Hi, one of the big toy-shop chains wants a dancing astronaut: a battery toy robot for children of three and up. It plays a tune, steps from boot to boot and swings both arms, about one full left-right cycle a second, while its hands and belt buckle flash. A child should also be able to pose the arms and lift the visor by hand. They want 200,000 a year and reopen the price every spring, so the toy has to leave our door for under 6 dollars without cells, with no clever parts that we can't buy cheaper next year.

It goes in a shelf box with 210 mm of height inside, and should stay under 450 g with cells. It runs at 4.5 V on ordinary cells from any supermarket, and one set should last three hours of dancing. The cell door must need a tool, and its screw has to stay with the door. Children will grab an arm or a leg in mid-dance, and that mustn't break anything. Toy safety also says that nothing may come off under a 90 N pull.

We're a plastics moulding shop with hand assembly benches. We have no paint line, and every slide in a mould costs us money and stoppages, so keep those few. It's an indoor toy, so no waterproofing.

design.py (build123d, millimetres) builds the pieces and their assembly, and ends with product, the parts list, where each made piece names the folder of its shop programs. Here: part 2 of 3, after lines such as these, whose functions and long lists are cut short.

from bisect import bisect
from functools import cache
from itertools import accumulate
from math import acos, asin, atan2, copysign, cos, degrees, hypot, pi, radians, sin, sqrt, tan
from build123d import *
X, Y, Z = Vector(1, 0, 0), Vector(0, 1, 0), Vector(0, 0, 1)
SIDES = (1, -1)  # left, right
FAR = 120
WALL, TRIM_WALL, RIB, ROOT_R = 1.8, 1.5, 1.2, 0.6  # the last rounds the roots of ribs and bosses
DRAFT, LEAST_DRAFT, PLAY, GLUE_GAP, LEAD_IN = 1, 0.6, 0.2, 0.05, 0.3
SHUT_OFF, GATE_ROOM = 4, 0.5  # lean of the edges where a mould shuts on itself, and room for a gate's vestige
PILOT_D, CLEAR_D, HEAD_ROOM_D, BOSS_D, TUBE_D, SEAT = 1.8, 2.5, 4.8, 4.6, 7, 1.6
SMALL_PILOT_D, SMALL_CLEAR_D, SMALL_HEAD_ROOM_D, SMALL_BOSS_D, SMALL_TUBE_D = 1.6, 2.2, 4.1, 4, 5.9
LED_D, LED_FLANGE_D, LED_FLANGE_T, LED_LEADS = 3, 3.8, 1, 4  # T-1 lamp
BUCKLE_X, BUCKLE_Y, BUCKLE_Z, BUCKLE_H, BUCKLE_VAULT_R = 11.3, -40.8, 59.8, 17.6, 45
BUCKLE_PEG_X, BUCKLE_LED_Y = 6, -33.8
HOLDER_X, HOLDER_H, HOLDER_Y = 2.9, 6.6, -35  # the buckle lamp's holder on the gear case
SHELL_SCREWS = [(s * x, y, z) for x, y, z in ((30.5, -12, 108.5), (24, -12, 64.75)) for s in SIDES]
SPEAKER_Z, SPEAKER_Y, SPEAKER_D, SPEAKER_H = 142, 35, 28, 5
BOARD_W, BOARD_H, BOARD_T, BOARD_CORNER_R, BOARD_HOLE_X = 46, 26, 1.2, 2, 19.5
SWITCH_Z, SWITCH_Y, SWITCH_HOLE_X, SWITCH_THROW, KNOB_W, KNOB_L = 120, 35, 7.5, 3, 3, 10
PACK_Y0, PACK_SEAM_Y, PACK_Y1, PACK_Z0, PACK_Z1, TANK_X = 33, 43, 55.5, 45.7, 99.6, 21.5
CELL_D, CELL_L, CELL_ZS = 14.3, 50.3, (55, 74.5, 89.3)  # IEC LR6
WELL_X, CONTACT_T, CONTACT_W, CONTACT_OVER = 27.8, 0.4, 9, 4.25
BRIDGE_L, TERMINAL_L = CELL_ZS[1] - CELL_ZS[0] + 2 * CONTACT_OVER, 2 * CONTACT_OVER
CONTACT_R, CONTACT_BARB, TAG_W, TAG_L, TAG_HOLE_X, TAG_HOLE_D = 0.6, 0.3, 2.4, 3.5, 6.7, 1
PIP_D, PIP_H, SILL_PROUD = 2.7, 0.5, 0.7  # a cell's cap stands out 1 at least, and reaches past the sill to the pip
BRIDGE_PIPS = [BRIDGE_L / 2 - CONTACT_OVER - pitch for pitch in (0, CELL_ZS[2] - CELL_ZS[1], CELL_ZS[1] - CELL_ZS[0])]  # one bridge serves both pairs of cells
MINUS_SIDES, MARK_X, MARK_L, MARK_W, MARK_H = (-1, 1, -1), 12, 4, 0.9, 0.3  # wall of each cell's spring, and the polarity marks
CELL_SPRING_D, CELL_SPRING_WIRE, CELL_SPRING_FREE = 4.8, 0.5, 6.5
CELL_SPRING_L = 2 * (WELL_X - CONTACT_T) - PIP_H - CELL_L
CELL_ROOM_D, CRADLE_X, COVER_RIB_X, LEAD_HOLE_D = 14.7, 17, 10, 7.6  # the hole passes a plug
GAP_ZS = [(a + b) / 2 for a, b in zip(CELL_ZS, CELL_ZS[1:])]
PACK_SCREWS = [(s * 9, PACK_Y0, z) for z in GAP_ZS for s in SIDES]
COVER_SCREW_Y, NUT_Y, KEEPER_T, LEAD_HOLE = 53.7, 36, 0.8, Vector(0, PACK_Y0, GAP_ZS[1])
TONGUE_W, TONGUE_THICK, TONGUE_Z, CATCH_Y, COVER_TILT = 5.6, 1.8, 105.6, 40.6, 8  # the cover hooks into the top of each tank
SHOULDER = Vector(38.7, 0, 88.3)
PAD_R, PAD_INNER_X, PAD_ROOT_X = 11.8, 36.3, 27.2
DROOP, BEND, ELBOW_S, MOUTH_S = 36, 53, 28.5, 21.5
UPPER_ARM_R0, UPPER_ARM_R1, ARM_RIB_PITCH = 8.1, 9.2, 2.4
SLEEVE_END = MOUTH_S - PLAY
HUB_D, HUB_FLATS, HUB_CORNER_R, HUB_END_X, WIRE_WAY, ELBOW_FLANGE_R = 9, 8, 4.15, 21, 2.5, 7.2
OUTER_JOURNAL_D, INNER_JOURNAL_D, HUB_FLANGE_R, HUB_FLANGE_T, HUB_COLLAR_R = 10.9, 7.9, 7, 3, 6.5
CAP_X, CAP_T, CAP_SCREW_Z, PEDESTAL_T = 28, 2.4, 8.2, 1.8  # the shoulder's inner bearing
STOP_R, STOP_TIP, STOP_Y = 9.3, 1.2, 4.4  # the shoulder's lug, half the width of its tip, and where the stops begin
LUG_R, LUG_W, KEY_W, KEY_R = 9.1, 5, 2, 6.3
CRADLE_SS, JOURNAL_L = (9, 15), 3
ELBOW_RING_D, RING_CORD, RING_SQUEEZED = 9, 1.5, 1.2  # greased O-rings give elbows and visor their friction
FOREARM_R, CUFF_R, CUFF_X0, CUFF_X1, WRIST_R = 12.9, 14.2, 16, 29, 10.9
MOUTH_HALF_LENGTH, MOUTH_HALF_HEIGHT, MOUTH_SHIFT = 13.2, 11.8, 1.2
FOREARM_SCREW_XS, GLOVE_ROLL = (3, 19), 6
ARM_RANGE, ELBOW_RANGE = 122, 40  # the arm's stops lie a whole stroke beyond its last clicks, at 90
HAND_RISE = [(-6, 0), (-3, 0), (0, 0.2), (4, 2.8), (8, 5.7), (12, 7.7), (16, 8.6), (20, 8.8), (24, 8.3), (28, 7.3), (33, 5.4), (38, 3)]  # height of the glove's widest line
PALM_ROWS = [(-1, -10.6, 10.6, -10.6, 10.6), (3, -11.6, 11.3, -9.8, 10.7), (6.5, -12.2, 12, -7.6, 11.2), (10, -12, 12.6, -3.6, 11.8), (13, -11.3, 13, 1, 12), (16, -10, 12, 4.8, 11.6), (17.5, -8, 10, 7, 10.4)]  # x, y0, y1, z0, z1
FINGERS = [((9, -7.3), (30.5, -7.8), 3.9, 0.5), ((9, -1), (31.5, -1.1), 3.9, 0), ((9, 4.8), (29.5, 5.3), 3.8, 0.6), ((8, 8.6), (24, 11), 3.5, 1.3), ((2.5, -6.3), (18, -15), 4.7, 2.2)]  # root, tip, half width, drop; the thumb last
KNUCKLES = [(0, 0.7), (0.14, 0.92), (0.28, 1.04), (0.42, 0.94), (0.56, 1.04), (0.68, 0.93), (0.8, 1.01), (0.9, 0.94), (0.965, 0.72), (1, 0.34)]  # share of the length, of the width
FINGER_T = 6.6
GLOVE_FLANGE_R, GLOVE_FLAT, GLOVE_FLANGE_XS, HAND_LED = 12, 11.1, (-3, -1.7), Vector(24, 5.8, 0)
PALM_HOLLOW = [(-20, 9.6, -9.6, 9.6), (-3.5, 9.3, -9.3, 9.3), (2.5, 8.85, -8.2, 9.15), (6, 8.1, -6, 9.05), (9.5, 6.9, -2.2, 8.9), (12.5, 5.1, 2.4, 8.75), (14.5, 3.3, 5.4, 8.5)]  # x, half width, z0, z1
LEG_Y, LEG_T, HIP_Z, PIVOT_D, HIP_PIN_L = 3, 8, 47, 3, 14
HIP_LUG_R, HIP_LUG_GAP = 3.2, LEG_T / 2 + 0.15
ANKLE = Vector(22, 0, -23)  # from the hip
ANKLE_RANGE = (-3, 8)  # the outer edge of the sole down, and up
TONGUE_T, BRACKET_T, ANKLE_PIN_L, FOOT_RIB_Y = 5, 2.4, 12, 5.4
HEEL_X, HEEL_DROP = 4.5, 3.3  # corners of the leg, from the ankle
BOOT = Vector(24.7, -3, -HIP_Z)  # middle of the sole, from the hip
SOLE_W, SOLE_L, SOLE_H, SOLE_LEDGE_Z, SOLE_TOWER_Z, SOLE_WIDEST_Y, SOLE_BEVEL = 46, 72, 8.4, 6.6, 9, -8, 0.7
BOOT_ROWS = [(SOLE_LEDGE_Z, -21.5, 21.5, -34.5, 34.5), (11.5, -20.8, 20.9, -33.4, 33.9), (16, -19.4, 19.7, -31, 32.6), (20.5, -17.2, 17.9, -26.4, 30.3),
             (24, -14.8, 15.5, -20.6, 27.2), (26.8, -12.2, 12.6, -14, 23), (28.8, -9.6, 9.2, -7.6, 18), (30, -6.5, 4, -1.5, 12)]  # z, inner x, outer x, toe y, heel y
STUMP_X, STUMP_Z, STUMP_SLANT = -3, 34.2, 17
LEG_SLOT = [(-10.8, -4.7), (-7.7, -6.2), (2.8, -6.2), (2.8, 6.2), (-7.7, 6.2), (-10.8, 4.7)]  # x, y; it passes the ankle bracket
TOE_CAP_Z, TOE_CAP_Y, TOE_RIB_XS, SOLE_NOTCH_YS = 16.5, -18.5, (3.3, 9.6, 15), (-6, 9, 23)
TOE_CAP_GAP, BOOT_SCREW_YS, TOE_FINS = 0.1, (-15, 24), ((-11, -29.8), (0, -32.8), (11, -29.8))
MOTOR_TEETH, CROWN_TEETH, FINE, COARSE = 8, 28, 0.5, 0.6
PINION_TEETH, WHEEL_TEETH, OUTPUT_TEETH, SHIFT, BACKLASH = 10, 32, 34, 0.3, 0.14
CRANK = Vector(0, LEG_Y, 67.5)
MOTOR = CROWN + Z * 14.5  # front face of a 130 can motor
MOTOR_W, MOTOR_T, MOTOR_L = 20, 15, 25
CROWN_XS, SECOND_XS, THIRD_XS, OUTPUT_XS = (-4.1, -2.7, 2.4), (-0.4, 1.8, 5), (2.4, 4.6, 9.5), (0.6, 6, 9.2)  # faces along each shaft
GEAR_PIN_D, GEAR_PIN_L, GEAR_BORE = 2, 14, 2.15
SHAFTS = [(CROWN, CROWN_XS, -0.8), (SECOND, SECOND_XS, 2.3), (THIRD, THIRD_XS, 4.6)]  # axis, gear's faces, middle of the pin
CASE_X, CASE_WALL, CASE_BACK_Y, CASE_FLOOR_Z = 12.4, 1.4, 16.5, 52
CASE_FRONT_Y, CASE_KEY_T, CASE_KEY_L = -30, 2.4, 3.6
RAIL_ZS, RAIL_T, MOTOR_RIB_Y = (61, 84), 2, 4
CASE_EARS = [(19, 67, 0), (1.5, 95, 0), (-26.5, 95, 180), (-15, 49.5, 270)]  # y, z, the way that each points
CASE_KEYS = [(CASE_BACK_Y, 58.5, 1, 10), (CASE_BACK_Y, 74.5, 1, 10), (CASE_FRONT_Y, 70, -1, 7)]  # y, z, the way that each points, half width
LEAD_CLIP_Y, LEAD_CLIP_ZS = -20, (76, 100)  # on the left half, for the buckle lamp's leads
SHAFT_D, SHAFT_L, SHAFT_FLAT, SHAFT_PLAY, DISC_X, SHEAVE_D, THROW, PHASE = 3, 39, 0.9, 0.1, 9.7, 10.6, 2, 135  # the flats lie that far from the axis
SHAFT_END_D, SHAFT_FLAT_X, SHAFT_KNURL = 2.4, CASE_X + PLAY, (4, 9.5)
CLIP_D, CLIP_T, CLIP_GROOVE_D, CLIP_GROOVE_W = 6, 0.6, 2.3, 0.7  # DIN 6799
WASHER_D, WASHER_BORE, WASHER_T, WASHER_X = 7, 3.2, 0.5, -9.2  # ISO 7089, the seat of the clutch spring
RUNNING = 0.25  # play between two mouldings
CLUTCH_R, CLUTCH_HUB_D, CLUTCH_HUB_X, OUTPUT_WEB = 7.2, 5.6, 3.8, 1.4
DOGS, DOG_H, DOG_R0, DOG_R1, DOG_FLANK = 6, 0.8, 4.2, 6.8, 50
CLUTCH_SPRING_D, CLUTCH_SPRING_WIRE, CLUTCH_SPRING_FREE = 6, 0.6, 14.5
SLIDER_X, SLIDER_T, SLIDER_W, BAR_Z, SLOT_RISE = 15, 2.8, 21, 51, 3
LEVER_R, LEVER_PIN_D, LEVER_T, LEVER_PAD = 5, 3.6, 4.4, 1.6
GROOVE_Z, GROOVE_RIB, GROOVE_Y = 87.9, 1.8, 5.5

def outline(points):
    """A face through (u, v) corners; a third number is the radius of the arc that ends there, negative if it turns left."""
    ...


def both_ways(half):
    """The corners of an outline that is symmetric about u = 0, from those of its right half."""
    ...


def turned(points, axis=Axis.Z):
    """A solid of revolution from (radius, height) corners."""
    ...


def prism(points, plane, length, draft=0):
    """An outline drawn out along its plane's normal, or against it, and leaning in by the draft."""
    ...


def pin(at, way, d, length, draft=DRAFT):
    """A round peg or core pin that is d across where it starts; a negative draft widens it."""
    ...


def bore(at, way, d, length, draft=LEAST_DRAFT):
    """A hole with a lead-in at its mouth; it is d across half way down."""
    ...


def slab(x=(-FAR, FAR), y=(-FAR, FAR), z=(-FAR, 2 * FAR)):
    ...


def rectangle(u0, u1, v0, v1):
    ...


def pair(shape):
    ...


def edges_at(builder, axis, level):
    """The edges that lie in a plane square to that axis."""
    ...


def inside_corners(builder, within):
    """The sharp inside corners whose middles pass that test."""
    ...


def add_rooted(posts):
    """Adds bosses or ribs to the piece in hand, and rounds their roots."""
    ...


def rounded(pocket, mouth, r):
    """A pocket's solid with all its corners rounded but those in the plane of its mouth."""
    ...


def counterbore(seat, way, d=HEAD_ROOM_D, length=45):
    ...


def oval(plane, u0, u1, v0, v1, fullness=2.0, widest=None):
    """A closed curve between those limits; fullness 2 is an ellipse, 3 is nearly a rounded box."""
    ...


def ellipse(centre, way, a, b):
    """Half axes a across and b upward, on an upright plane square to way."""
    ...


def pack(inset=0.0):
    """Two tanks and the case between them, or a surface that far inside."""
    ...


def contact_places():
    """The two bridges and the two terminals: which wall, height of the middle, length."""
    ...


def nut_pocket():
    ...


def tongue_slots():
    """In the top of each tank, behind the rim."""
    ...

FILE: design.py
def make_backpack():
    floor = PACK_Y0 + TRIM_WALL
    top = Plane((0, floor - 0.5, 0), x_dir=X, z_dir=Y)
    upright = lambda x0, x1, z0, z1, y: prism(rectangle(x0, x1, -z1, -z0), top, y - floor + 0.5, LEAST_DRAFT)
    hooking = pair(turned([(0, 0), (20, 0), (20, 76), (3, 100), (0, 100)], Axis((TANK_X, PACK_SEAM_Y, 0), Z)))  # what the cover clears as it is hooked in
    with BuildPart() as tray:
        add(pack())
        add(pack(TRIM_WALL), mode=Mode.SUBTRACT)
        add(slab(y=(0, PACK_SEAM_Y)), mode=Mode.INTERSECT)
        # The well is: cradles, end walls, ribs that brace them and locate the cover, a slot for each contact, and the nut's boss.
        # The ends of the slots stand as high as the plates, and a sill under each plus pole keeps a reversed cell off it
        braces = (CELL_ZS[0] + 1, CELL_ZS[1] - 1, CELL_ZS[2] - 2)
        walls = pair(upright(WELL_X - 0.05, WELL_X + 1.45, 46.5, 97, PACK_SEAM_Y + CONTACT_W / 2) + [upright(WELL_X + 0.5, 40, z - 0.7, z + 0.7, PACK_SEAM_Y + 3) for z in braces])
        add([wall & pack(0.7) & slab(y=(0, PACK_SEAM_Y)) for wall in walls])
        fillet(inside_corners(tray, lambda p: abs(p.X) > WELL_X + 1 and p.Z < braces[-1] and p.Y > floor - 0.1), ROOT_R - 0.1)
        fillet(inside_corners(tray, lambda p: abs(p.X) < 1 or abs(p.X) < WELL_X and braces[0] < p.Z < braces[-1]), ROOT_R)
        add_rooted([upright(x - 0.65, x + 0.65, z - 5.5, z + 5.5, 39) - pin((-30, PACK_SEAM_Y, z), X, CELL_ROOM_D, 60, 0) for x in (-CRADLE_X, CRADLE_X) for z in CELL_ZS])
        for wall, side in zip(walls, SIDES):
            spans = [sorted((z + end * (length / 2 - 0.7), z + end * (length / 2 + 1.3))) for on, z, length in contact_places() if on == side for end in SIDES]
            ends = [upright(*sorted((side * (WELL_X - 1.25), side * (WELL_X + 0.5))), *span, PACK_SEAM_Y + CONTACT_W / 2) for span in spans]
            sill = sorted((side * (WELL_X - CONTACT_T - PIP_H - SILL_PROUD), side * (WELL_X + 0.5)))
            add([upright(*sill, z - 0.7, z + 0.7, PACK_SEAM_Y - 3.3) for z, minus in zip(CELL_ZS, MINUS_SIDES) if minus != side])
            add([end & pack(0.7) & slab(y=(0, PACK_SEAM_Y)) for end in ends])
            add((wall + ends) & slab(y=(PACK_SEAM_Y, FAR)) & pack(TRIM_WALL + PLAY) & hooking[side < 0])
        for z, minus in zip(CELL_ZS, MINUS_SIDES):
            bars = [(s * MARK_X, MARK_L / 2, MARK_W / 2) for s in SIDES] + [(-minus * MARK_X, MARK_W / 2, MARK_L / 2)]
            add([upright(x - a, x + a, z - b, z + b, floor + MARK_H) for x, a, b in bars])
        for side, z, length in contact_places():
            slot = rectangle(*sorted((side * (WELL_X - CONTACT_T - 0.03), side * (WELL_X + 0.04))), -z - length / 2 - 0.02, -z + length / 2 + 0.02)
            add(prism(slot, top.offset(PACK_SEAM_Y - CONTACT_W / 2 - floor + 0.5), CONTACT_W + 1, -LEAST_DRAFT), mode=Mode.SUBTRACT)
        add([pin((0, floor - 0.5, GAP_ZS[0]), Y, TUBE_D, NUT_Y - floor + 2), pin((0, NUT_Y, GAP_ZS[0]), Y, BOSS_D + 0.2, PACK_SEAM_Y - NUT_Y), upright(-4.8, 4.8, GAP_ZS[0] - 0.85, GAP_ZS[0] + 0.85, PACK_SEAM_Y)])
        add([nut_pocket(), pin((0, NUT_Y, GAP_ZS[0]), Y, SMALL_CLEAR_D, 8, -LEAST_DRAFT), pin(LEAD_HOLE, Y, LEAD_HOLE_D, 2, 0), *[pin(at, Y, CLEAR_D, 2, 0) for at in PACK_SCREWS]], mode=Mode.SUBTRACT)
        add([pin((x, PACK_Y0, z), Y, HEAD_ROOM_D + 0.1, 2, 0) for x, _, z in SHELL_SCREWS[2:]], mode=Mode.SUBTRACT)  # the driver's way to the lower shell screws
        add(tongue_slots(), mode=Mode.SUBTRACT)
    return tray.part


def cover_counterbore():
    return counterbore((0, COVER_SCREW_Y, GAP_ZS[0]), Y, HEAD_ROOM_D - 0.4, 10)


def tongue_throats():
    """The room between each tongue's toe and the cover's rim, which the tray's rim fills."""
    half = TONGUE_W / 2 + 1
    return pair(slab((TANK_X - half, TANK_X + half), (CATCH_Y - 0.3, PACK_SEAM_Y), (TONGUE_Z, TONGUE_Z + 20)))


def make_battery_cover():
    with BuildPart() as cover:
        add(pack())
        add(pack(TRIM_WALL), mode=Mode.SUBTRACT)
        add(slab(y=(PACK_SEAM_Y, FAR)), mode=Mode.INTERSECT)
        # Screw post, with two feet either side of the screw's keeper, and ribs that keep the cells down
        inner = PACK_Y1 - TRIM_WALL + 0.5
        add([pin((0, inner, GAP_ZS[0]), -Y, TUBE_D, inner - COVER_SCREW_Y + SEAT), pin((0, COVER_SCREW_Y, GAP_ZS[0]), -Y, BOSS_D + 0.3, COVER_SCREW_Y - PACK_SEAM_Y)])
        add(prism(rectangle(-4.8, 4.8, GAP_ZS[0] - 0.85, GAP_ZS[0] + 0.85), Plane.XZ.offset(-inner), inner - PACK_SEAM_Y, LEAST_DRAFT))
        add(slab((-2.4, 2.4), (PACK_SEAM_Y, PACK_SEAM_Y + KEEPER_T + 0.3), (GAP_ZS[0] - 3, GAP_ZS[0] + 3)), mode=Mode.SUBTRACT)
        add([prism(rectangle(x - 0.6, x + 0.6, PACK_Z0 + 3, PACK_Z1 - 4), Plane.XZ.offset(-inner), inner - PACK_SEAM_Y - CELL_ROOM_D / 2 - 0.1, DRAFT) for x in (-COVER_RIB_X, COVER_RIB_X)])
        # A tongue in the top of each tank hooks under the tray's rim
        tip = Plane.XZ.offset(TONGUE_THICK + 0.3 - CATCH_Y)
        tongue = prism(rectangle(TANK_X - TONGUE_W / 2, TANK_X + TONGUE_W / 2, TONGUE_Z - TONGUE_THICK, TONGUE_Z + 4), tip, -13, -LEAST_DRAFT) & pack(0.1)
        add([hook - tongue_throats() for hook in pair(tongue)])
        add([cover_counterbore(), pin((0, COVER_SCREW_Y, GAP_ZS[0]), -Y, SMALL_CLEAR_D, 12, -LEAST_DRAFT)], mode=Mode.SUBTRACT)
    return cover.part


def contact_barb(length, end):
    """The corners of the tooth at one end; its ramp leads into the slot."""
    return [(-2, end * length / 2), (0, end * (length / 2 + CONTACT_BARB)), (0.2, end * (length / 2 + CONTACT_BARB)), (0.2, end * length / 2)]


def contact_tag():
    """The corners of a terminal's solder tag, which stands above the well's wall."""
    x = CONTACT_W / 2
    return [(x, -TAG_W / 2), (x + TAG_L, -TAG_W / 2), (x + TAG_L, TAG_W / 2), (x, TAG_W / 2)]


def contact(length, pips, tag):
    """A nickelled plate whose barbs bite the ends of its slot; each pip meets a cell's cap or centres a spring."""
    pip = lambda y, z: pin((0, y, z), Z, PIP_D + 2 * PIP_H, PIP_H, 45)
    with BuildPart() as plate:
        with BuildSketch():
            RectangleRounded(CONTACT_W, length, CONTACT_R)
            add([outline(contact_barb(length, end)) for end in SIDES])
            if tag:
                add(outline(contact_tag()))
                with Locations((TAG_HOLE_X, 0)):
                    Circle(TAG_HOLE_D / 2, mode=Mode.SUBTRACT)
        extrude(amount=CONTACT_T)
        add([pip(y, CONTACT_T) for y in pips])
        add([pip(y, 0) for y in pips], mode=Mode.SUBTRACT)
    return plate.part


def make_bridge_contact():
    return contact(BRIDGE_L, BRIDGE_PIPS, tag=False)


def make_terminal_contact():
    return contact(TERMINAL_L, [0], tag=True)


def coil(d, wire, length):
    with BuildPart() as spring:
        with BuildSketch():
            Circle(d / 2)
            Circle(d / 2 - wire, mode=Mode.SUBTRACT)
        extrude(amount=length)
    return spring.part


def make_cell_spring():
    return coil(CELL_SPRING_D, CELL_SPRING_WIRE, CELL_SPRING_L)


# Arms. Hub and upper arm serve both sides; the right forearm and glove are mirrored

UPPER_ARM = Rot(0, DROOP, 0)  # its X runs down the upper arm
MOUTH = Rot(0, 0, BEND) * Pos(MOUTH_S - ELBOW_S, 0, 0)  # in the forearm's frame


def wire_way():
    """The hub's open groove."""
    half, slope = WIRE_WAY / 2, Vector(cos(radians(DROOP)), -sin(radians(DROOP)))
    knee, end, up = half * tan(radians(DROOP / 2)), slope * 32, Vector(-slope.Y, slope.X) * half
    return prism([(-20, -half), (-knee, -half), tuple(end - up)[:2], tuple(end + up)[:2], (knee, half), (-20, half)], Plane.XZ.offset(half), -12, -DRAFT)


def make_shoulder_hub():
    """A cranked axle with a groove for the wires: it turns in the shells and carries upper arm and elbow."""
    end, cap, wall = HUB_END_X - SHOULDER.X, CAP_X + BOSS_D / 2 + PLAY - SHOULDER.X, PAD_INNER_X - SHOULDER.X - 0.15
    inner, outer, back, seat = INNER_JOURNAL_D / 2, OUTER_JOURNAL_D / 2, wall - HUB_FLANGE_T, end + LEVER_T + 0.1
    neck, flange, corner = MOUTH_S + JOURNAL_L + 0.1, 1.8, HUB_FLATS / 2 / cos(pi / 8)
    with BuildPart() as hub:
        add(turned([(0, seat), (inner, seat), (inner, cap), (outer, back - 0.05), (HUB_FLANGE_R, back), (HUB_FLANGE_R, wall - 0.05), (outer, wall), (outer, 0), (HUB_COLLAR_R, 0.05), (HUB_COLLAR_R, 1.2), (1, 1.5), (0, 1.5)], Axis.X))
        octagon = prism([(corner * cos(radians(a + 22.5)), corner * sin(radians(a + 22.5))) for a in range(0, 360, 45)], Plane.YZ.offset(end), seat - end)
        add(octagon & turned([(0, end + 0.1), (HUB_FLATS / 2 - 0.4, end + 0.1), (HUB_CORNER_R, end + 0.8), (HUB_CORNER_R, seat), (0, seat)], Axis.X))  # with blunt corners and a lead-in for the lever
        foot = STOP_TIP - (STOP_R - outer) / tan(radians(ARM_RANGE))
        add(prism(both_ways([(0, outer), (foot, outer), (STOP_TIP, STOP_R), (0, STOP_R)]), Plane.YZ.offset(back), HUB_FLANGE_T - 0.05))  # either flank of the lug lies flat on its stop
        r, land, root = HUB_D / 2, ELBOW_RING_D / 2 + RING_SQUEEZED - 0.1, ELBOW_RING_D / 2
        journal = [(land, MOUTH_S - 0.1), (land, MOUTH_S + 0.45), (root, MOUTH_S + 0.5), (root, neck - 0.6), (land, neck - 0.55), (land, neck)]
        forward = [turned([(0, -3), (outer - 0.1, -3), (outer - 0.1, 5.5), (r, CRADLE_SS[0] - 1), (r, MOUTH_S - 1.8), (ELBOW_FLANGE_R, MOUTH_S - 1.7), (ELBOW_FLANGE_R, MOUTH_S - 0.15), *journal, (ELBOW_FLANGE_R, neck + 0.05), (ELBOW_FLANGE_R, neck + flange), (0, neck + flange + 0.1)], Axis.X),
                   slab((neck + 0.05, neck + flange), (-LUG_W / 2, LUG_W / 2), (0, LUG_R))]
        forward += [slab((CRADLE_SS[0] + RIB / 2 + 0.1, CRADLE_SS[1] - RIB / 2 - 0.1), (-KEY_W / 2, KEY_W / 2), (s * 3, s * KEY_R)) for s in SIDES]  # keys
        add([UPPER_ARM * part & slab(x=(0.5, FAR)) for part in forward])
        add(wire_way(), mode=Mode.SUBTRACT)
    return hub.part


def make_shoulder_cap():
    """The front half of a shoulder's inner bearing, which keeps the arm in the rear shell."""
    r = (INNER_JOURNAL_D + RUNNING) / 2
    with BuildPart() as cap:
        with BuildSketch(Plane.XZ):
            SlotCenterToCenter(2 * CAP_SCREW_Z, BOSS_D, rotation=90)
        extrude(amount=r + WALL + 1, taper=LEAST_DRAFT)
        add(slab(y=(-FAR, -CAP_T)) - pin(X * -5, X, 2 * (r + WALL), 10, 0), mode=Mode.SUBTRACT)
        add([pin(X * -5, X, 2 * r, 10, 0), *[pin(Z * s * CAP_SCREW_Z, -Y, CLEAR_D, CAP_T, 0) for s in SIDES]], mode=Mode.SUBTRACT)
    return cap.part


def sleeve(inset=0.0, ribbed=False):
    """The upper arm along X, before it is cut off at the shoulder."""
    start, end = -8, SLEEVE_END + inset
    radius = lambda s: UPPER_ARM_R0 + (UPPER_ARM_R1 - UPPER_ARM_R0) * s / MOUTH_S - inset
    steps = [(radius(s + ds) - dip, s + ds) for k in range(11) for s in [k * ARM_RIB_PITCH - 4.5] for ds, dip in ((-0.6, 0), (0, 0.35), (0.6, 0))] if ribbed else []
    return turned([(0, start - inset), (radius(start), start - inset), *steps, (radius(end), end), (0, end)], Axis.X)


def beyond_shoulder():
    return UPPER_ARM.inverse() * slab(x=(0, FAR))


def upper_arm_half(side):
    with BuildPart() as half:
        add(sleeve(ribbed=side < 0))
        add(sleeve(TRIM_WALL - 0.1), mode=Mode.SUBTRACT)
        # Cradles for the hub, and cheeks either side of its key
        ribs = [prism(rectangle(s - RIB / 2 + 0.05, s + RIB / 2 - 0.05, -10, 10), Plane.XY, side * 10, -LEAST_DRAFT) for s in CRADLE_SS]
        ribs += [slab(CRADLE_SS, (s * (KEY_W / 2 + 0.1), s * (KEY_W / 2 + 0.1 + RIB)), (side * 5, side * 10)) for s in SIDES]
        add([(rib & sleeve(0.8)) - pin((0, 0, 0), X, HUB_D + 0.15, 30, 0) for rib in ribs])
        add(slab(z=(0, side * FAR)), mode=Mode.INTERSECT)
        add(beyond_shoulder(), mode=Mode.INTERSECT)
    return half.part


def make_upper_arm():
    return upper_arm_half(1)


def make_arm_cover():
    return upper_arm_half(-1)


@cache
def forearm(inset=0.0):
    """From the slanted mouth at the elbow to the cuff, along X."""
    def ring(at, turn, a, b):
        return ellipse(at, X.rotate(Axis.Z, turn), a - inset, b - inset)

    mouth = lambda s, more: ring((MOUTH * Pos(s, MOUTH_SHIFT, 0)).position, BEND, MOUTH_HALF_LENGTH + more, MOUTH_HALF_HEIGHT + more)
    elbow = lambda x, more: ring((x, 0, 0), BEND * 0.6, FOREARM_R + 1.6 + more, FOREARM_R - 0.3 + more)
    with BuildPart() as body:
        if inset:
            add(Solid.make_loft([mouth(-1, 0), elbow(2.5, 0), ring((HAND_LED.X, 0, 0), 0, FOREARM_R + 0.4, FOREARM_R + 0.4)], ruled=True))
            bulkhead = HAND_LED.X - 0.4 - inset
            add(prism([(bulkhead - 0.6, -30), (40, -30), (40, 30), (bulkhead - 0.6, 30), (bulkhead, 0)], Plane.XZ.offset(-30), 60), mode=Mode.SUBTRACT)
        else:  # a band round the mouth, then the plain sleeve
            add(Solid.make_loft([mouth(-1, 0.4), elbow(2, 0.6), elbow(2.8, 0), ring((CUFF_X0 + 2, 0, 0), 0, FOREARM_R + 0.3, FOREARM_R + 0.3)], ruled=True))
            add(turned([(0, CUFF_X0 - 0.5), (FOREARM_R - 0.6, CUFF_X0 - 0.5), (CUFF_R - 0.3, CUFF_X0), (CUFF_R, CUFF_X0 + 0.8), (CUFF_R + 0.2, CUFF_X1 - 1.2), (CUFF_R - 0.3, CUFF_X1 - 0.4), (CUFF_R - 1.6, CUFF_X1 - 0.1), (WRIST_R - 1, CUFF_X1), (0, CUFF_X1)], Axis.X))
        add(MOUTH * prism([(-10, -30), (inset + 0.6, -30), (inset, 0), (inset + 0.6, 30), (-10, 30)], Plane.XZ.offset(-30), 60), mode=Mode.SUBTRACT)
    return body.part


def forearm_bores():
    """Seats that both halves share: the elbow's journal, the glove's flange with its key, and the lamp."""
    x0, x1 = (CUFF_X1 + x for x in GLOVE_FLANGE_XS)
    wrist = turned([(0, x0 - 0.35), (1.5, x0 - 0.35), (GLOVE_FLANGE_R + 0.1, x0 - 0.05), (GLOVE_FLANGE_R + 0.1, x1 + 0.08), (WRIST_R, x1 + 0.33), (WRIST_R, CUFF_X1 + 1), (0, CUFF_X1 + 1)], Axis.X)
    wrist -= Rot(GLOVE_ROLL, 0, 0) * slab((x0 - 1, x1 + 0.5), (-8, 8), (GLOVE_FLAT + 0.1, 20))
    wrist += slab((x0, x1), (-2.6, 2.6), (-GLOVE_FLANGE_R - 0.1 - GATE_ROOM, 0))  # room for the glove's gate
    lamp = pin(HAND_LED - X * 4, X, LED_D + 0.1, 8, 0) + pin(HAND_LED - X * (LED_FLANGE_T + 0.05), X, LED_FLANGE_D + 0.1, LED_FLANGE_T + 0.1, 0)
    return [MOUTH * pin((-2, 0, 0), X, ELBOW_RING_D + 2 * RING_SQUEEZED, 7, 0), wrist, lamp]


def forearm_counterbores():
    return [counterbore((x, 0, -SEAT), -Z, HEAD_ROOM_D - 0.2, 16) for x in FOREARM_SCREW_XS]


def forearm_half(side):
    with BuildPart() as half:
        add(forearm())
        add(forearm(TRIM_WALL), mode=Mode.SUBTRACT)
        add(slab(z=(0, side * FAR)), mode=Mode.INTERSECT)
        posts = [pin((x, 0, 0), Z * side, BOSS_D if side > 0 else TUBE_D - 0.4, 16, -LEAST_DRAFT) for x in FOREARM_SCREW_XS]
        posts.append(MOUTH * prism(rectangle(1, JOURNAL_L, -ELBOW_FLANGE_R - 1, ELBOW_FLANGE_R + 1), Plane.XY, side * 14, -LEAST_DRAFT))
        if side > 0:
            reach = LUG_R * sin(radians(ELBOW_RANGE)) + LUG_W / 2 * cos(radians(ELBOW_RANGE))
            posts += [MOUTH * prism(rectangle(1, JOURNAL_L + 2.1, s * reach, s * (reach + 5)), Plane.XY.offset(3), 12, -LEAST_DRAFT) for s in SIDES]  # elbow stops
            posts.append(prism(rectangle(FOREARM_SCREW_XS[1], HAND_LED.X - 1, -1.4, 1.4), Plane.XY, 14, -LEAST_DRAFT))
        add([post & forearm(0.7) for post in posts])
        add(forearm_bores(), mode=Mode.SUBTRACT)
        add([bore((x, 0, 0), Z, PILOT_D, 9.5) if side > 0 else pin((x, 0, 0), -Z, CLEAR_D, 3, 0) for x in FOREARM_SCREW_XS], mode=Mode.SUBTRACT)
        if side < 0:
            add(forearm_counterbores(), mode=Mode.SUBTRACT)
    return half.part


@cache
def make_left_forearm_top():
    return forearm_half(1)


@cache
def make_left_forearm_bottom():
    return forearm_half(-1)


def make_right_forearm_top():
    return mirror(make_left_forearm_top(), Plane.XZ)


def make_right_forearm_bottom():
    return mirror(make_left_forearm_bottom(), Plane.XZ)


def hand_rise(x):
    k = bisect([p[0] for p in HAND_RISE], x) - 1
    (x0, z0), (x1, z1) = HAND_RISE[k:k + 2]
    return z0 + (z1 - z0) * (x - x0) / (x1 - x0)


def finger(root, tip, half, drop):
    sections = []
    for share, width in KNUCKLES:
        x, y = (a + (b - a) * share for a, b in zip(root, tip))
        z, a, b = hand_rise(x), half * width, min(half, FINGER_T / 2)
        sections.append(oval(Plane.YZ.offset(x), y - a, y + a, z - (b + drop) * width, z + (b - drop) * width, 2, z))
    return Solid.make_loft(sections)


def palm_hollow():
    return Solid.make_loft([oval(Plane.YZ.offset(x), -half, half, z0, z1) for x, half, z0, z1 in PALM_HOLLOW], ruled=True)


@cache
def make_left_glove():
    x0, x1 = GLOVE_FLANGE_XS
    with BuildPart() as glove:
        add(Solid.make_loft([oval(Plane.YZ.offset(x), y0, y1, z0, z1, 2, hand_rise(x)) for x, y0, y1, z0, z1 in PALM_ROWS]))
        for row in FINGERS:
            add(finger(*row))
        # The flange that the cuff grips, with a flat, and the room for the lamp's light
        wrist = turned([(0, x0 - 0.1), (8.5, x0 - 0.1), (GLOVE_FLANGE_R, x0), (GLOVE_FLANGE_R, x1), (WRIST_R - 0.1, x1 + 0.25), (WRIST_R - 0.1, -0.5), (9, -0.2), (0, -0.2)], Axis.X)
        add(wrist & slab(z=(-FAR, GLOVE_FLAT)))
        add(palm_hollow(), mode=Mode.SUBTRACT)
    return glove.part


def make_right_glove():
    return mirror(make_left_glove(), Plane.XZ)


# Legs and boots


ANKLE_FLOOR = HEEL_X * sin(radians(ANKLE_RANGE[1])) + HEEL_DROP * cos(radians(ANKLE_RANGE[1]))  # a corner of the leg's heel meets it at each end of the range
INNER_HEEL_DROP = (ANKLE_FLOOR + HEEL_X * sin(radians(ANKLE_RANGE[0]))) / cos(radians(ANKLE_RANGE[0]))


def leg_lap():
    """The room for the other leg's eye."""
    return pin((0, 0.1, 0), -Y, 8, LEG_T, 0)


def make_leg():
    """A bell crank about the hip."""
    low, high, heel = SLOT_RISE - (SLIDER_T + PLAY) / 2, SLOT_RISE + (SLIDER_T + PLAY) / 2, ANKLE.Z - INNER_HEEL_DROP
    with BuildPart() as leg:
        with BuildSketch(Plane.XZ.offset(-LEG_T / 2)):
            Polygon((0, -2.2), (4, -2.6), (15.3, -5.4), (15.3, -17), (ANKLE.X - HEEL_X, heel), (ANKLE.X + 1.2, heel), (ANKLE.X + HEEL_X, ANKLE.Z - HEEL_DROP), (26.4, -19), (22, -3), (22.4, low), (22.4, high + 2), (21.2, high + 3.2), (16.5, high + 3.2), (14.4, high + 1.8), (13.9, high), (18.2, high), (18.2, low), (10, low), (8, 2.4), (0, 2.4), align=None)
            Circle(3.6)
            Circle((PIVOT_D + PLAY) / 2, mode=Mode.SUBTRACT)
            with Locations((ANKLE.X, ANKLE.Z)):
                Circle((PIVOT_D + PLAY) / 2, mode=Mode.SUBTRACT)
        extrude(amount=LEG_T)
        add(leg_lap(), mode=Mode.SUBTRACT)
        for side in SIDES:
            for pocket in ([(17, -15.5), (23.6, -15.5), (19.2, -3.5), (18.2, -3.5)], [(6.5, 0.2), (6.5, -0.9), (14, -2.8), (14, -0.7)]):
                add(prism(pocket, Plane.XZ.offset(-side * 0.8), -side * LEG_T, -LEAST_DRAFT), mode=Mode.SUBTRACT)
            add(pin((19, side * 0.8, -0.9), Y * side, 2.2, LEG_T, -DRAFT), mode=Mode.SUBTRACT)
            add(slab(y=(side * TONGUE_T / 2, side * LEG_T), z=(-FAR, ANKLE.Z + 5.6)), mode=Mode.SUBTRACT)
    return leg.part


BRACKET_FOOT = Vector(BOOT.X - ANKLE.X, 0, BOOT.Z - ANKLE.Z + SOLE_TOWER_Z)

def make_ankle_bracket():
    """A fork about the ankle pin, on a ribbed foot that stands in the sole's channel."""
    floor, base, gap, half = -ANKLE_FLOOR, -ANKLE_FLOOR - BRACKET_T, (TONGUE_T + RUNNING) / 2, ANKLE_PIN_L / 2
    with BuildPart() as bracket:
        add(prism([(-4.7, base), (5.2, base), (5.1, floor), (3.4, 1.4), (-3.4, 1.4, -3.7), (-4.6, floor)], Plane.XZ.offset(-half), 2 * half))
        add(prism(both_ways([(0, base), (half, base), (half - 0.15, 4), (gap + 0.5, 4), (gap + 0.07, 2), (gap, floor), (0, floor)]), Plane.YZ.offset(-8), 16), mode=Mode.INTERSECT)
        foot, length = Plane((BRACKET_FOOT.X, 0, base)), BRACKET_FOOT.Z - base
        ribs = [rectangle(-0.8, 0.8, -FOOT_RIB_Y, FOOT_RIB_Y), *[rectangle(-BOSS_D / 2, BOSS_D / 2, *sorted((s * (FOOT_RIB_Y - 0.8), s * (half - 0.05)))) for s in SIDES]]
        add([pin(foot.origin, -Z, BOSS_D + 0.2, -length, LEAST_DRAFT), *[prism(rib, foot, length, LEAST_DRAFT) for rib in ribs]])
        add([pin((0, -half, 0), Y, PIVOT_D + 0.1, 2 * half, 0), bore(BRACKET_FOOT, Z, PILOT_D, 8.5)], mode=Mode.SUBTRACT)
    return bracket.part


def sole_edge(z, inset=0.0):
    return oval(Plane.XY.offset(z), inset - SOLE_W / 2, SOLE_W / 2 - inset, inset - SOLE_L / 2, SOLE_L / 2 - inset, 2.5, SOLE_WIDEST_Y)


def dome(inset=0.0):
    rows = [(z - inset * max(0, k - 3) / 4, x0 + inset, x1 - inset, y0 + inset * (1 + k / 10), y1 - inset) for k, (z, x0, x1, y0, y1) in enumerate(BOOT_ROWS)]
    return Solid.make_loft([oval(Plane.XY.offset(z), x0, x1, y0, y1, 2.5 - k / 20, SOLE_WIDEST_Y + k * 1.8) for k, (z, x0, x1, y0, y1) in enumerate(rows)])


def boot_collar(inset=0.0):
    """The slanted stump round the leg."""
    y = -BOOT.Y
    top = lambda down: Plane((STUMP_X, y, STUMP_Z - down), x_dir=X.rotate(Axis.Y, -STUMP_SLANT), z_dir=Z.rotate(Axis.Y, -STUMP_SLANT))
    outside = [(Plane((-2.2, y, 21)), 12.2, 13.4), (top(1.3), 9.9, 11), (top(0.4), 9.5, 10.5), (top(0), 8.7, 9.6)]
    rows = [(Plane((-2.2, y, 20)), 12.3, 13.5), (top(inset), 9.9, 11)] if inset else outside
    return Solid.make_loft([oval(plane, inset - a, a - inset, inset - b, b - inset, 2.6) for plane, a, b in rows], ruled=True)


def toe_zone(gap=0.0):
    """Seen from the side: the band that the toe cap fills."""
    foot, knee, back = SOLE_LEDGE_Z + gap if gap else 0, TOE_CAP_Z - 7, TOE_CAP_Y - gap
    return prism([(-50, foot), (back + (knee - foot) * 0.15, foot), (back, knee), (TOE_CAP_Y - 7, TOE_CAP_Z - gap, -8), (-50, TOE_CAP_Z - gap)], Plane.YZ.offset(-FAR), 2 * FAR)


@cache
def boot_shell():
    return dome() - dome(TRIM_WALL - 0.1)


@cache
def make_left_boot():
    with BuildPart() as boot:
        add(dome())
        add_rooted(boot_collar())
        throat = boot_collar(TRIM_WALL)
        add([dome(TRIM_WALL - 0.1), throat.fillet(ROOT_R, throat.faces().sort_by(Axis.Z)[-1].edges())], mode=Mode.SUBTRACT)
        add(toe_zone(), mode=Mode.SUBTRACT)
        # Fins that locate it on the ankle bracket, and screw bosses
        ankle = Plane((ANKLE.X - BOOT.X, -BOOT.Y, ANKLE.Z - BOOT.Z - PIVOT_D / 2))
        fins = [prism(rectangle(-0.6, 0.6, *sorted((s * (ANKLE_PIN_L / 2 + 0.35), s * 12.6))), ankle, 14, -LEAST_DRAFT) for s in SIDES]
        add([fin & wall for wall in (dome(0.6), boot_collar(0.7)) for fin in fins])
        add(prism(LEG_SLOT, Plane((0, -BOOT.Y, 28)), 14), mode=Mode.SUBTRACT)
        add_rooted([pin((0, y, SOLE_TOWER_Z), Z, BOSS_D, 22, -DRAFT) & dome(0.6) for y in BOOT_SCREW_YS])
        add([bore((0, y, SOLE_TOWER_Z), Z, PILOT_D, 11) for y in BOOT_SCREW_YS], mode=Mode.SUBTRACT)
    return boot.part


def make_right_boot():
    return mirror(make_left_boot(), Plane.YZ)


def make_toe_cap():
    with BuildPart() as cap:
        add(boot_shell())
        add([prism([(x - 0.6, SOLE_H + 0.2), (x + 0.6, SOLE_H + 0.2), (x + 0.6, 14), (x - 0.6, 14, -0.6)], Plane.XZ.offset(15), 25) & dome(-0.4) - dome(0.6) for x in (s * x for x in TOE_RIB_XS for s in SIDES)])
        add(toe_zone(TOE_CAP_GAP), mode=Mode.INTERSECT)
    return cap.part


def sole_counterbores():
    return [counterbore((0, y, SOLE_TOWER_Z - SEAT), -Z, HEAD_ROOM_D, 12) for y in (*BOOT_SCREW_YS, -BOOT.Y)]


def make_sole():
    ankle, channel, half, (front, back) = -BOOT.Y, BOSS_D / 2 + 0.05, TUBE_D / 2 + 0.3, BOOT_SCREW_YS
    towers, top = [(0, y, 1) for y in (front, back, ankle)], SOLE_TOWER_Z + 2.5
    rib = lambda x0, x1, y0, y1: prism(rectangle(x0, x1, y0, y1), Plane.XY.offset(1), 13, LEAST_DRAFT)
    with BuildPart() as sole:
        add(Solid.make_loft([sole_edge(0, SOLE_BEVEL), sole_edge(0.6, 0.2), sole_edge(SOLE_H)], ruled=True))
        add(Solid.make_loft([sole_edge(SOLE_LEDGE_Z, 1.3), sole_edge(SOLE_H + 1, 1.1)]), mode=Mode.SUBTRACT)
        notches = [prism([(y - 2, -1), (y + 2, -1), (y + 1.5, 2.2), (y - 1.5, 2.2)], Plane.YZ.offset(-30), 60) for y in SOLE_NOTCH_YS]
        add([notch - Solid.make_loft([sole_edge(-2, 1.6), sole_edge(3, 1.4)]) for notch in notches], mode=Mode.SUBTRACT)
        # A spine with three screw towers and a channel for the bracket's foot, cross ribs under that, and fins behind the toe cap
        spine = prism([(half, back), (-half, back, -half), (-half, front), (half, front, -half)], Plane.XY.offset(1), top - 1, LEAST_DRAFT)
        cross = [rib(-SOLE_W / 2, SOLE_W / 2, y - 0.7, y + 0.7) for y in (ankle - FOOT_RIB_Y - 0.3, ankle + FOOT_RIB_Y + 0.3)]
        fins = [rib(x - 0.7, x + 0.7, y - 3, y + 7) for x, y in TOE_FINS]
        add(spine)
        add([fin & prism([(y - 0.2, 6), (y + 2.5, 13), (y + 3.7, 13), (y + 6, 6)], Plane.YZ.offset(x - 1), 2) for fin, (x, y) in zip(fins, TOE_FINS)])
        groove = prism(rectangle(-channel, channel, front, back), Plane.XY.offset(TRIM_WALL), top, -LEAST_DRAFT)
        add([slab(z=(SOLE_TOWER_Z, FAR)) & zone for zone in (groove, slab(y=(ankle + 7, FAR)), slab(y=(front - half, ankle - 7)))], mode=Mode.SUBTRACT)
        # The pockets between them have round corners
        bays = Solid.make_loft([sole_edge(TRIM_WALL, 2.7), sole_edge(SOLE_LEDGE_Z, 2.55)]) - [spine, *cross, *fins]
        wells = (groove & slab(z=(0, SOLE_TOWER_Z))) - [*cross, *[pin(at, Z, TUBE_D + 0.2, top) for at in towers]]
        add([rounded(pocket, Plane.XY.offset(z), ROOT_R) for pockets, z in ((bays, SOLE_LEDGE_Z), (wells, SOLE_TOWER_Z)) for pocket in pockets.solids()], mode=Mode.SUBTRACT)
        add(sole_counterbores() + [pin(at, Z, CLEAR_D, 10, 0) for at in towers], mode=Mode.SUBTRACT)
        # Room for the gates of boot and toe cap
        _, _, _, toe, heel = BOOT_ROWS[0]
        add([slab((-2, 2), span, (SOLE_LEDGE_Z - GATE_ROOM, SOLE_H + 1)) for span in ((heel - 2, heel + GATE_ROOM + 0.05), (toe - 0.1, toe + 1.5))], mode=Mode.SUBTRACT)
    return sole.part



PRESSURE = radians(20)


def involute(angle):
    return tan(angle) - angle


def half_tooth(teeth, module, shift, r):
    """Half the angle that a tooth takes up at radius r."""
    base = teeth * module / 2 * cos(PRESSURE)
    return (pi / 2 + 2 * shift * tan(PRESSURE) - BACKLASH / 2 / module) / teeth + involute(PRESSURE) - involute(acos(min(base / r, 1)))


def spur(teeth, module, x0, x1):
    """Involute teeth, the first toward +Y; pinions are shifted out and wheels in."""
    shift, addendum = (SHIFT, 0.85) if teeth < 17 else (-SHIFT, 1)
    pitch = teeth * module / 2
    root, tip = pitch - module * (1.25 - shift), pitch + module * (addendum + shift)
    start = max(root, pitch * cos(PRESSURE))
    at = lambda r, k, side: Vector(x0, r, 0).rotate(Axis.X, 360 * k / teeth + side * degrees(half_tooth(teeth, module, shift, r)))
    edges = []
    for k in range(teeth):
        edges += [Edge.make_three_point_arc(*(at(r, k, side) for r in (start, (start + tip) / 2, tip))) for side in SIDES]
        edges += [Edge.make_line(at(tip, k, -1), at(tip, k, 1)), Edge.make_line(at(root, k, 1), at(root, k + 1, -1))]
        if start > root:
            edges += [Edge.make_line(at(root, k, side), at(start, k, side)) for side in SIDES]
    return Solid.extrude(Face(Wire(edges)), X * (x1 - x0))


def along_x(d, x0, x1, y=0.0, z=0.0):
    return pin((x0, y, z), X, d, x1 - x0, 0)


def above_flat(x0, x1, play=0.0):
    """What is cut from the crank shaft to make a flat."""
    return slab((x0, x1), (-SHAFT_D, SHAFT_D), (SHAFT_FLAT + play, SHAFT_D))


def crown_tooth():
    """Its flanks lie flatter the further out the pinion meets them."""
    ratio, root, tip, sections = CROWN_TEETH / MOTOR_TEETH, CROWN_XS[1], -1.65, []
    for r, at in ((6.4, 6.75), (7, 7), (7.75, 7.75)):
        rolling = at / ratio
        slope = tan(acos(MOTOR_TEETH * FINE / 2 * cos(PRESSURE) / rolling))
        half = (pi / MOTOR_TEETH - half_tooth(MOTOR_TEETH, FINE, SHIFT, rolling)) * rolling - BACKLASH / 2
        low, high = half - slope * (root + rolling), half - slope * (tip + rolling)
        sections.append(Wire.make_polygon([(root, r, -low), (root, r, low), (tip, r, high), (tip, r, -high)]))
    return Solid.make_loft(sections, ruled=True)


def make_crown_gear():
    back, face, end = CROWN_XS
    tooth = crown_tooth()
    with BuildPart() as gear:
        add([along_x(16, back, face), spur(PINION_TEETH, FINE, face, end)])
        add([tooth.rotate(Axis.X, 360 * k / CROWN_TEETH) for k in range(CROWN_TEETH)])
        add(bore(X * back, X, GEAR_BORE, end - back, 0), mode=Mode.SUBTRACT)
    return gear.part


def compound_gear(faces, pinion_module):
    wheel, pinion, end = faces
    with BuildPart() as gear:
        r = (PINION_TEETH / 2 + 1) * pinion_module
        lead_in = turned([(0, pinion), (r + 1, pinion), (r + 1, end - 0.9), (r - 0.8, end), (0, end)], Axis.X)
        add([spur(WHEEL_TEETH, FINE, wheel, pinion), spur(PINION_TEETH, pinion_module, pinion, end) & lead_in])
        add(bore(X * wheel, X, GEAR_BORE, end - wheel, 0), mode=Mode.SUBTRACT)
    return gear.part


def make_second_gear():
    return compound_gear(SECOND_XS, FINE)


def make_third_gear():
    return compound_gear(THIRD_XS, COARSE)


WEB_X = OUTPUT_XS[1] + OUTPUT_WEB  # the face of the output gear that carries the dogs


def clutch_dogs(more=0.0):
    """Ridges with sloping flanks; more makes them deeper and longer, as grooves."""
    height, slope = DOG_H + more / 3, tan(radians(DOG_FLANK))
    foot = 0.4 + DOG_H / slope
    top = foot - height / slope
    ridge = prism([(WEB_X, -foot), (WEB_X, foot), (WEB_X + height, top), (WEB_X + height, -top)], Plane.XZ.offset(more - DOG_R0), DOG_R0 - DOG_R1 - 3 * more)
    return [ridge.rotate(Axis.X, 360 * k / DOGS) for k in range(DOGS)]


def output_recess():
    """The room for the clutch disc and its hub, and the bore by which the gear turns and slides on the shaft."""
    hub, _, end = OUTPUT_XS
    return along_x(2 * CLUTCH_R + 1.2, WEB_X, end) + bore(X * WEB_X, -X, CLUTCH_HUB_D + 0.4, WEB_X - CLUTCH_HUB_X + PLAY) + along_x(SHAFT_D + SHAFT_PLAY, hub, end)


def make_output_gear():
    """When a limb is held it rides out of the disc's grooves, back against the spring; the greased dogs slip at 0.12 N m."""
    hub, wheel, end = OUTPUT_XS
    with BuildPart() as gear:
        add([spur(OUTPUT_TEETH, COARSE, wheel, end), pin(X * wheel, -X, CLUTCH_HUB_D + 3.1, wheel - hub, LEAST_DRAFT)])
        add(output_recess(), mode=Mode.SUBTRACT)
        add(clutch_dogs())
    return gear.part


def make_clutch_disc():
    """It is pressed onto the shaft's knurl."""
    face = WEB_X + 0.1
    with BuildPart() as disc:
        add([along_x(2 * CLUTCH_R, face, DISC_X), pin(X * face, -X, CLUTCH_HUB_D + 0.04, face - CLUTCH_HUB_X, LEAST_DRAFT)])
        add([*clutch_dogs(0.4), bore(X * CLUTCH_HUB_X, X, SHAFT_D - 0.08, DISC_X - CLUTCH_HUB_X, 0)], mode=Mode.SUBTRACT)
    return disc.part


CLUTCH_SPRING_L = OUTPUT_XS[0] - WASHER_X - WASHER_T


def make_clutch_spring():
    return coil(CLUTCH_SPRING_D, CLUTCH_SPRING_WIRE, CLUTCH_SPRING_L)


SHEAVE_WAY, SHEAVE_X1 = Y.rotate(Axis.X, (180 - PHASE) / 2), SLIDER_X + SLIDER_T / 2 + PLAY
CLIP_X = SHEAVE_X1 + RIB  # each eccentric lies between the end of its flat and a clip
GROOVE_XS = [CLIP_X, -CLIP_X - CLIP_GROOVE_W, WASHER_X - CLIP_T]  # where each groove begins


def make_crank_shaft():
    """Its two flats lie in one plane, so that each eccentric goes on one way only."""
    end, r = SHAFT_L / 2, SHAFT_D / 2
    with BuildPart() as shaft:
        with BuildSketch(Plane.YZ):
            Circle(r)
        extrude(amount=end, both=True)
        chamfer(shaft.edges().filter_by(GeomType.CIRCLE), r - SHAFT_END_D / 2)
        add([along_x(2 * SHAFT_D, x, x + CLIP_GROOVE_W) - along_x(CLIP_GROOVE_D, x, x + CLIP_GROOVE_W) for x in GROOVE_XS], mode=Mode.SUBTRACT)
        add(pair(above_flat(SHAFT_FLAT_X, end)), mode=Mode.SUBTRACT)
    return shaft.part


def sheave_pocket():
    return pin(X * (SHEAVE_X1 + RIB) + SHEAVE_WAY * (THROW + 2.4), -X, 3.2, 4)


def make_eccentric():
    """A sheave with a D bore, and the flange that keeps the slider on. Turned round, the second one throws PHASE later."""
    sheave = SHEAVE_WAY * THROW + X * SHEAVE_X1
    with BuildPart() as eccentric:
        add([pin(sheave, -X, SHEAVE_D + 0.03, SHEAVE_X1 - SHAFT_FLAT_X, LEAST_DRAFT), pin(sheave, X, SHEAVE_D + 3, RIB, 0)])
        add([bore(X * SHAFT_FLAT_X, X, SHAFT_D + 0.04, CLIP_X - SHAFT_FLAT_X, 0) - above_flat(0, CLIP_X, 0.02), sheave_pocket()], mode=Mode.SUBTRACT)
    return eccentric.part


def make_slider():
    """A yoke on the eccentric: its bar works the leg and its groove the shoulder lever. Its origin is the crank axis at mid-stroke."""
    half, bar, groove, gap = SLIDER_W / 2, BAR_Z - CRANK.Z, GROOVE_Z - CRANK.Z, (LEVER_PIN_D + PLAY) / 2
    fork = LEG_T / 2 + 3
    with BuildPart() as slider:
        with BuildSketch(Plane.YZ):
            add(outline(both_ways([(0, bar - 1.4), (fork, bar - 1.4), (fork, -12), (half, -8.5), (half, groove + gap + GROOVE_RIB), (0, groove + gap + GROOVE_RIB)])))
            RectangleRounded(SHEAVE_D + 2 * THROW + 0.8, SHEAVE_D + RUNNING, 2, mode=Mode.SUBTRACT)
            with Locations((0, 12.6)):
                RectangleRounded(14, 6.5, 2, mode=Mode.SUBTRACT)
            with Locations((0, bar + 2)):
                Rectangle(LEG_T + 0.6, 7, mode=Mode.SUBTRACT)
        extrude(amount=SLIDER_T / 2, both=True)
        add(pin((0, 1 - fork, bar), Y, SLIDER_T - 0.04, 2 * fork - 2, 0))
        # The groove is open in the middle, where the hand's leads come down
        ribs = [rectangle(*sorted((end * GROOVE_Y, end * half)), *sorted((groove + s * gap, groove + s * (gap + GROOVE_RIB)))) for s in SIDES for end in SIDES]
        add([prism(rib, Plane.YZ.offset(SLIDER_T / 2), HUB_END_X - LEVER_PAD - PLAY - SLIDER_X - SLIDER_T / 2, LEAST_DRAFT) for rib in ribs])
    return slider.part


def make_shoulder_lever():
    """A split ring, drawn as it leaves the mould: it grips the hub's flats by 0.15 a side, and springs over the corners when the arm is forced."""
    corner, reach = (HUB_FLATS - 0.3) / 2 / cos(pi / 8), HUB_END_X - SLIDER_X - SLIDER_T / 2 - PLAY
    with BuildPart() as lever:
        with BuildSketch(Plane.YZ):
            Circle(HUB_FLATS / 2 + 1.55)
            RegularPolygon(corner, 8, rotation=22.5, mode=Mode.SUBTRACT)
            with Locations((HUB_FLATS / 2, 0)):
                Rectangle(5, WIRE_WAY + 0.7, mode=Mode.SUBTRACT)  # the split slips over the leads
        extrude(amount=LEVER_T)
        with BuildSketch(Plane.YZ):
            with Locations((-LEVER_R, 0)):
                SlotOverall(6, LEVER_PIN_D + 0.6, rotation=90)
        extrude(amount=-LEVER_PAD)
        add(pin((-reach, -LEVER_R, 0), X, LEVER_PIN_D - 0.1, reach - 1, -LEAST_DRAFT))
    return lever.part


def case_outline(inset=0.0):
    back, front, floor, low = CASE_BACK_Y - inset, CASE_FRONT_Y + inset, CASE_FLOOR_Z + inset, MOTOR.Z - 1.4 - inset
    y0, y1, top = MOTOR.Y - MOTOR_W / 2 - 0.3 - CASE_WALL + inset, MOTOR.Y + MOTOR_W / 2 + 0.3 + CASE_WALL - inset, MOTOR.Z + MOTOR_L + 0.3 + CASE_WALL - inset
    return [(back - 5, floor), (back, floor + 5, -5), (back, low - 3), (back - 3, low, -3), (y1, low), (y1, top), (y0, top), (y0, low - 2), (front, 77), (front, floor + 15), (front + 15, floor, -15)]


def case_seam_holes(side):
    """What opens on the seam: seats of the hip pin, the buckle's lamp, the motor's two bosses and its tags, and the screw holes."""
    tags = slab((-1.2, 1.2), (MOTOR.Y - 8.6, MOTOR.Y + 8.6), (MOTOR.Z + MOTOR_L - 1, MOTOR.Z + MOTOR_L + 3))
    screws = [bore((0, y, z), X, PILOT_D, 7) if side > 0 else pin((0, y, z), -X, CLEAR_D, SEAT, 0) for y, z, _ in CASE_EARS]
    flange = Vector(0, BUCKLE_LED_Y + LED_FLANGE_T + 0.05, BUCKLE_Z)
    lamp = pin(flange, -Y, LED_FLANGE_D + 0.1, LED_FLANGE_T + 0.1, 0) + pin(flange, -Y, LED_D + 0.1, 4, 0)
    return [*screws, lamp, pin((0, LEG_Y - HIP_PIN_L / 2 - 0.05, HIP_Z), Y, PIVOT_D + 0.1, HIP_PIN_L / 2, 0), pin(MOTOR - Z * 3, Z, 6.15, 4, 0), pin(MOTOR + Z * MOTOR_L, Z, 10.15, 3, 0), tags]


def hip_eye():
    """The bore of the rear lug, with its lead-in, and the way to it."""
    mouth = Vector(0, LEG_Y + HIP_PIN_L / 2, HIP_Z)
    return bore(mouth, -Y, PIVOT_D + 0.1, HIP_PIN_L / 2 - 1, 0) + pin(mouth, Y, PIVOT_D + 1, 30, 0)


def case_half(side):
    """Side 1 is the left half, which takes the screws' threads."""
    seam, floor, seats = Plane.YZ, CASE_X - CASE_WALL, [bore(CRANK + X * side * (DISC_X + 0.4), X * side, SHAFT_D + SHAFT_PLAY, 4, 0)]
    with BuildPart() as case:
        add(prism(case_outline(), seam, side * CASE_X, DRAFT))
        fillet(edges_at(case, Axis.X, side * CASE_X), 1.5 * CASE_WALL)
        # The motor's cradle parts its room from that of the gears
        cradle = Plane.YZ.offset(side * (floor + 0.5))
        shelf = prism(rectangle(MOTOR.Y - MOTOR_W, MOTOR.Y + MOTOR_W, MOTOR.Z - 1.5, MOTOR.Z), cradle, -side * (floor + 0.5), LEAST_DRAFT)
        for space in (prism(case_outline(CASE_WALL), seam, side * floor, DRAFT) - shelf).solids():
            add(rounded(space, seam, CASE_WALL / 2), mode=Mode.SUBTRACT)
        # Ribs beside the motor, and bosses for the gear pins and the crank
        add([prism(rectangle(MOTOR.Y + y - 0.6, MOTOR.Y + y + 0.6, MOTOR.Z + 2, MOTOR.Z + MOTOR_L - 2), cradle, -side * (floor + 0.4 - MOTOR_T / 2), DRAFT) for y in (-MOTOR_RIB_Y, MOTOR_RIB_Y)])
        fillet(case.edges(Select.NEW), ROOT_R)
        for at, faces, middle in SHAFTS:
            x = faces[-1 if side > 0 else 0] + side * 0.15
            add(pin(at + X * x, X * side, 3.9, floor + 0.5 - side * x, -LEAST_DRAFT))
            fillet(case.edges(Select.NEW), ROOT_R)
            seats.append(bore(at + X * x, X * side, GEAR_PIN_D + 0.02, GEAR_PIN_L / 2 + 0.1 + side * (middle - x), 0))
        add(pin(CRANK + X * side * (DISC_X + 0.4), X * side, CLIP_D, CASE_X - DISC_X - 0.8, 0))
        # Rails of the slider, screw ears, keys for the shells and the hip's lugs
        for s in SIDES:
            edge, back = CRANK.Y + s * (SLIDER_W + RUNNING) / 2, SLIDER_X - SLIDER_T / 2 - 0.15
            rail = [(floor, -1.25), (back, -1.2), (back, 0), (back + 2, 0), (back + 2, RAIL_T - 0.1), (floor, RAIL_T)]  # only its guiding face has no draft
            add(prism([(side * x, edge + s * y) for x, y in rail], Plane.XY.offset(RAIL_ZS[0]), RAIL_ZS[1] - RAIL_ZS[0]))
        lug = [(0, HIP_Z - HIP_LUG_R), (side * 1.4, HIP_Z - HIP_LUG_R), (side * HIP_LUG_R, HIP_Z - 1.2), (side * 3.6, CASE_FLOOR_Z + 1), (0, CASE_FLOOR_Z + 1)]
        add(prism(lug, Plane.XZ.offset(HIP_LUG_GAP - LEG_Y), 4.1))
        if side > 0:  # the rear lug is a whole eye, which takes the hip pin's knurl
            eye = [*lug, (0, CASE_FLOOR_Z - PLAY), (-3.5, CASE_FLOOR_Z - 0.3), *((-x, z) for x, z in lug[2:0:-1])]
            add(prism(eye, Plane.XZ.offset(-HIP_LUG_GAP - LEG_Y), HIP_LUG_GAP - HIP_PIN_L / 2))
        for y, z, way in CASE_EARS:
            add(prism([(-3.2, -2.4), (0, -2.4), (0, 2.4, -2.4), (-3.2, 2.4)], Plane((0, y, z), x_dir=Y.rotate(Axis.X, way), z_dir=X), 7 if side > 0 else -SEAT, DRAFT))
        add([prism(rectangle(*sorted((y - way * 0.7, y + way * CASE_KEY_L)), z - CASE_KEY_T / 2, z + CASE_KEY_T / 2), seam, side * half, LEAST_DRAFT) for y, z, way, half in CASE_KEYS])
        # Holder of the buckle's lamp, with a window for its leads, and the clips that they are pressed into
        low, high, flange = BUCKLE_Z - HOLDER_H / 2, BUCKLE_Z + HOLDER_H / 2, BUCKLE_LED_Y + LED_FLANGE_T + 0.05
        window = prism([(flange, BUCKLE_Z - 1.5), (-27.4, BUCKLE_Z - 1.5), (-29, BUCKLE_Z + 1.5), (flange, BUCKLE_Z + 1.5)], seam, side * HOLDER_X, -LEAST_DRAFT)
        add(prism([(HOLDER_Y, low), (-25.3, low), (-28.8, high), (HOLDER_Y, high)], seam, side * HOLDER_X, LEAST_DRAFT) - window)
        if side > 0:
            add([prism(rectangle(*sorted((LEAD_CLIP_Y + s * 0.95, LEAD_CLIP_Y + s * (0.95 + RIB))), z - 1.5, z + 1.5), seam.offset(CASE_X - 0.2), 2.6, DRAFT) for z in LEAD_CLIP_ZS for s in SIDES])
        add([*seats, *case_seam_holes(side), hip_eye()], mode=Mode.SUBTRACT)
    return case.part


def make_left_gear_case():
    return case_half(1)


def make_right_gear_case():
    return case_half(-1)


def make_board():
    with BuildPart() as board:
        with BuildSketch():
            RectangleRounded(BOARD_W, BOARD_H, BOARD_CORNER_R)
            with Locations(*[(s * BOARD_HOLE_X, 0) for s in SIDES]):
                Circle(CLEAR_D / 2, mode=Mode.SUBTRACT)
        extrude(amount=BOARD_T)
    return board.part


# Bought parts


def make_motor():
    """The can of a 130 motor behind its front face, with two solder tags."""
    with BuildPart() as motor:
        with BuildSketch():
            Circle(MOTOR_W / 2)
            Rectangle(MOTOR_T, MOTOR_W, mode=Mode.INTERSECT)
        extrude(amount=-MOTOR_L)
        chamfer(edges_at(motor, Axis.Z, 0), 0.5)
        add([pin((0, 0, 0), Z, 6, 1.6, 0), pin((0, 0, -MOTOR_L), -Z, 10, 2, 0)])
        add([slab((-0.8, 0.8), (s * 7.3, s * 7.7), (-MOTOR_L - 3.5, -MOTOR_L)) for s in SIDES])
        add(pin((0, 0, 2), -Z, 2.05, MOTOR_L + 2, 0), mode=Mode.SUBTRACT)
    return motor.part


def make_motor_shaft():
    with BuildPart() as shaft:
        add(pin((0, 0, 9.5), -Z, 2, MOTOR_L + 9.4, 0))
    return shaft.part


def make_motor_pinion():
    with BuildPart() as pinion:
        add(spur(MOTOR_TEETH, FINE, 0, 5))
        add(along_x(1.95, 0, 5), mode=Mode.SUBTRACT)
    return pinion.part


def make_speaker():
    """Its cone faces -Z."""
    with BuildPart() as speaker:
        with BuildSketch(Plane.XZ):
            Polygon((0, 1.2), (SPEAKER_D / 2 - 1.5, 0), (SPEAKER_D / 2, 0), (SPEAKER_D / 2, 2), (6.5, 2.6), (6.5, SPEAKER_H), (0, SPEAKER_H), align=None)
        revolve(axis=Axis.Z)
        add([slab((s * 2, s * 4), (9, 10.5), (2, 4.2)) for s in SIDES])  # tags
    return speaker.part


def make_switch():
    """An SS-12F15 slide switch; its plate bears on z = 0."""
    with BuildPart() as switch:
        with BuildSketch():
            Rectangle(19.5, 5.8)
            with Locations(*[(s * SWITCH_HOLE_X, 0) for s in SIDES]):
                Circle(SMALL_CLEAR_D / 2, mode=Mode.SUBTRACT)
        extrude(amount=0.5)
        add([slab((-5.2, 5.2), (-2.9, 2.9), (0.5, 5.5)), *[slab((x - 0.2, x + 0.2), (-0.8, 0.8), (5.5, 8.5)) for x in (-3, 0, 3)]])
        add(slab((-(KNOB_W + SWITCH_THROW) / 2, (KNOB_W + SWITCH_THROW) / 2), (-KNOB_W / 2 - 0.05, KNOB_W / 2 + 0.05), (0, 3)), mode=Mode.SUBTRACT)
    return switch.part


def make_switch_knob():
    with BuildPart() as knob:
        add(slab((-KNOB_W / 2, KNOB_W / 2), (-KNOB_W / 2, KNOB_W / 2), (-KNOB_L, 2.95)))
    return knob.part
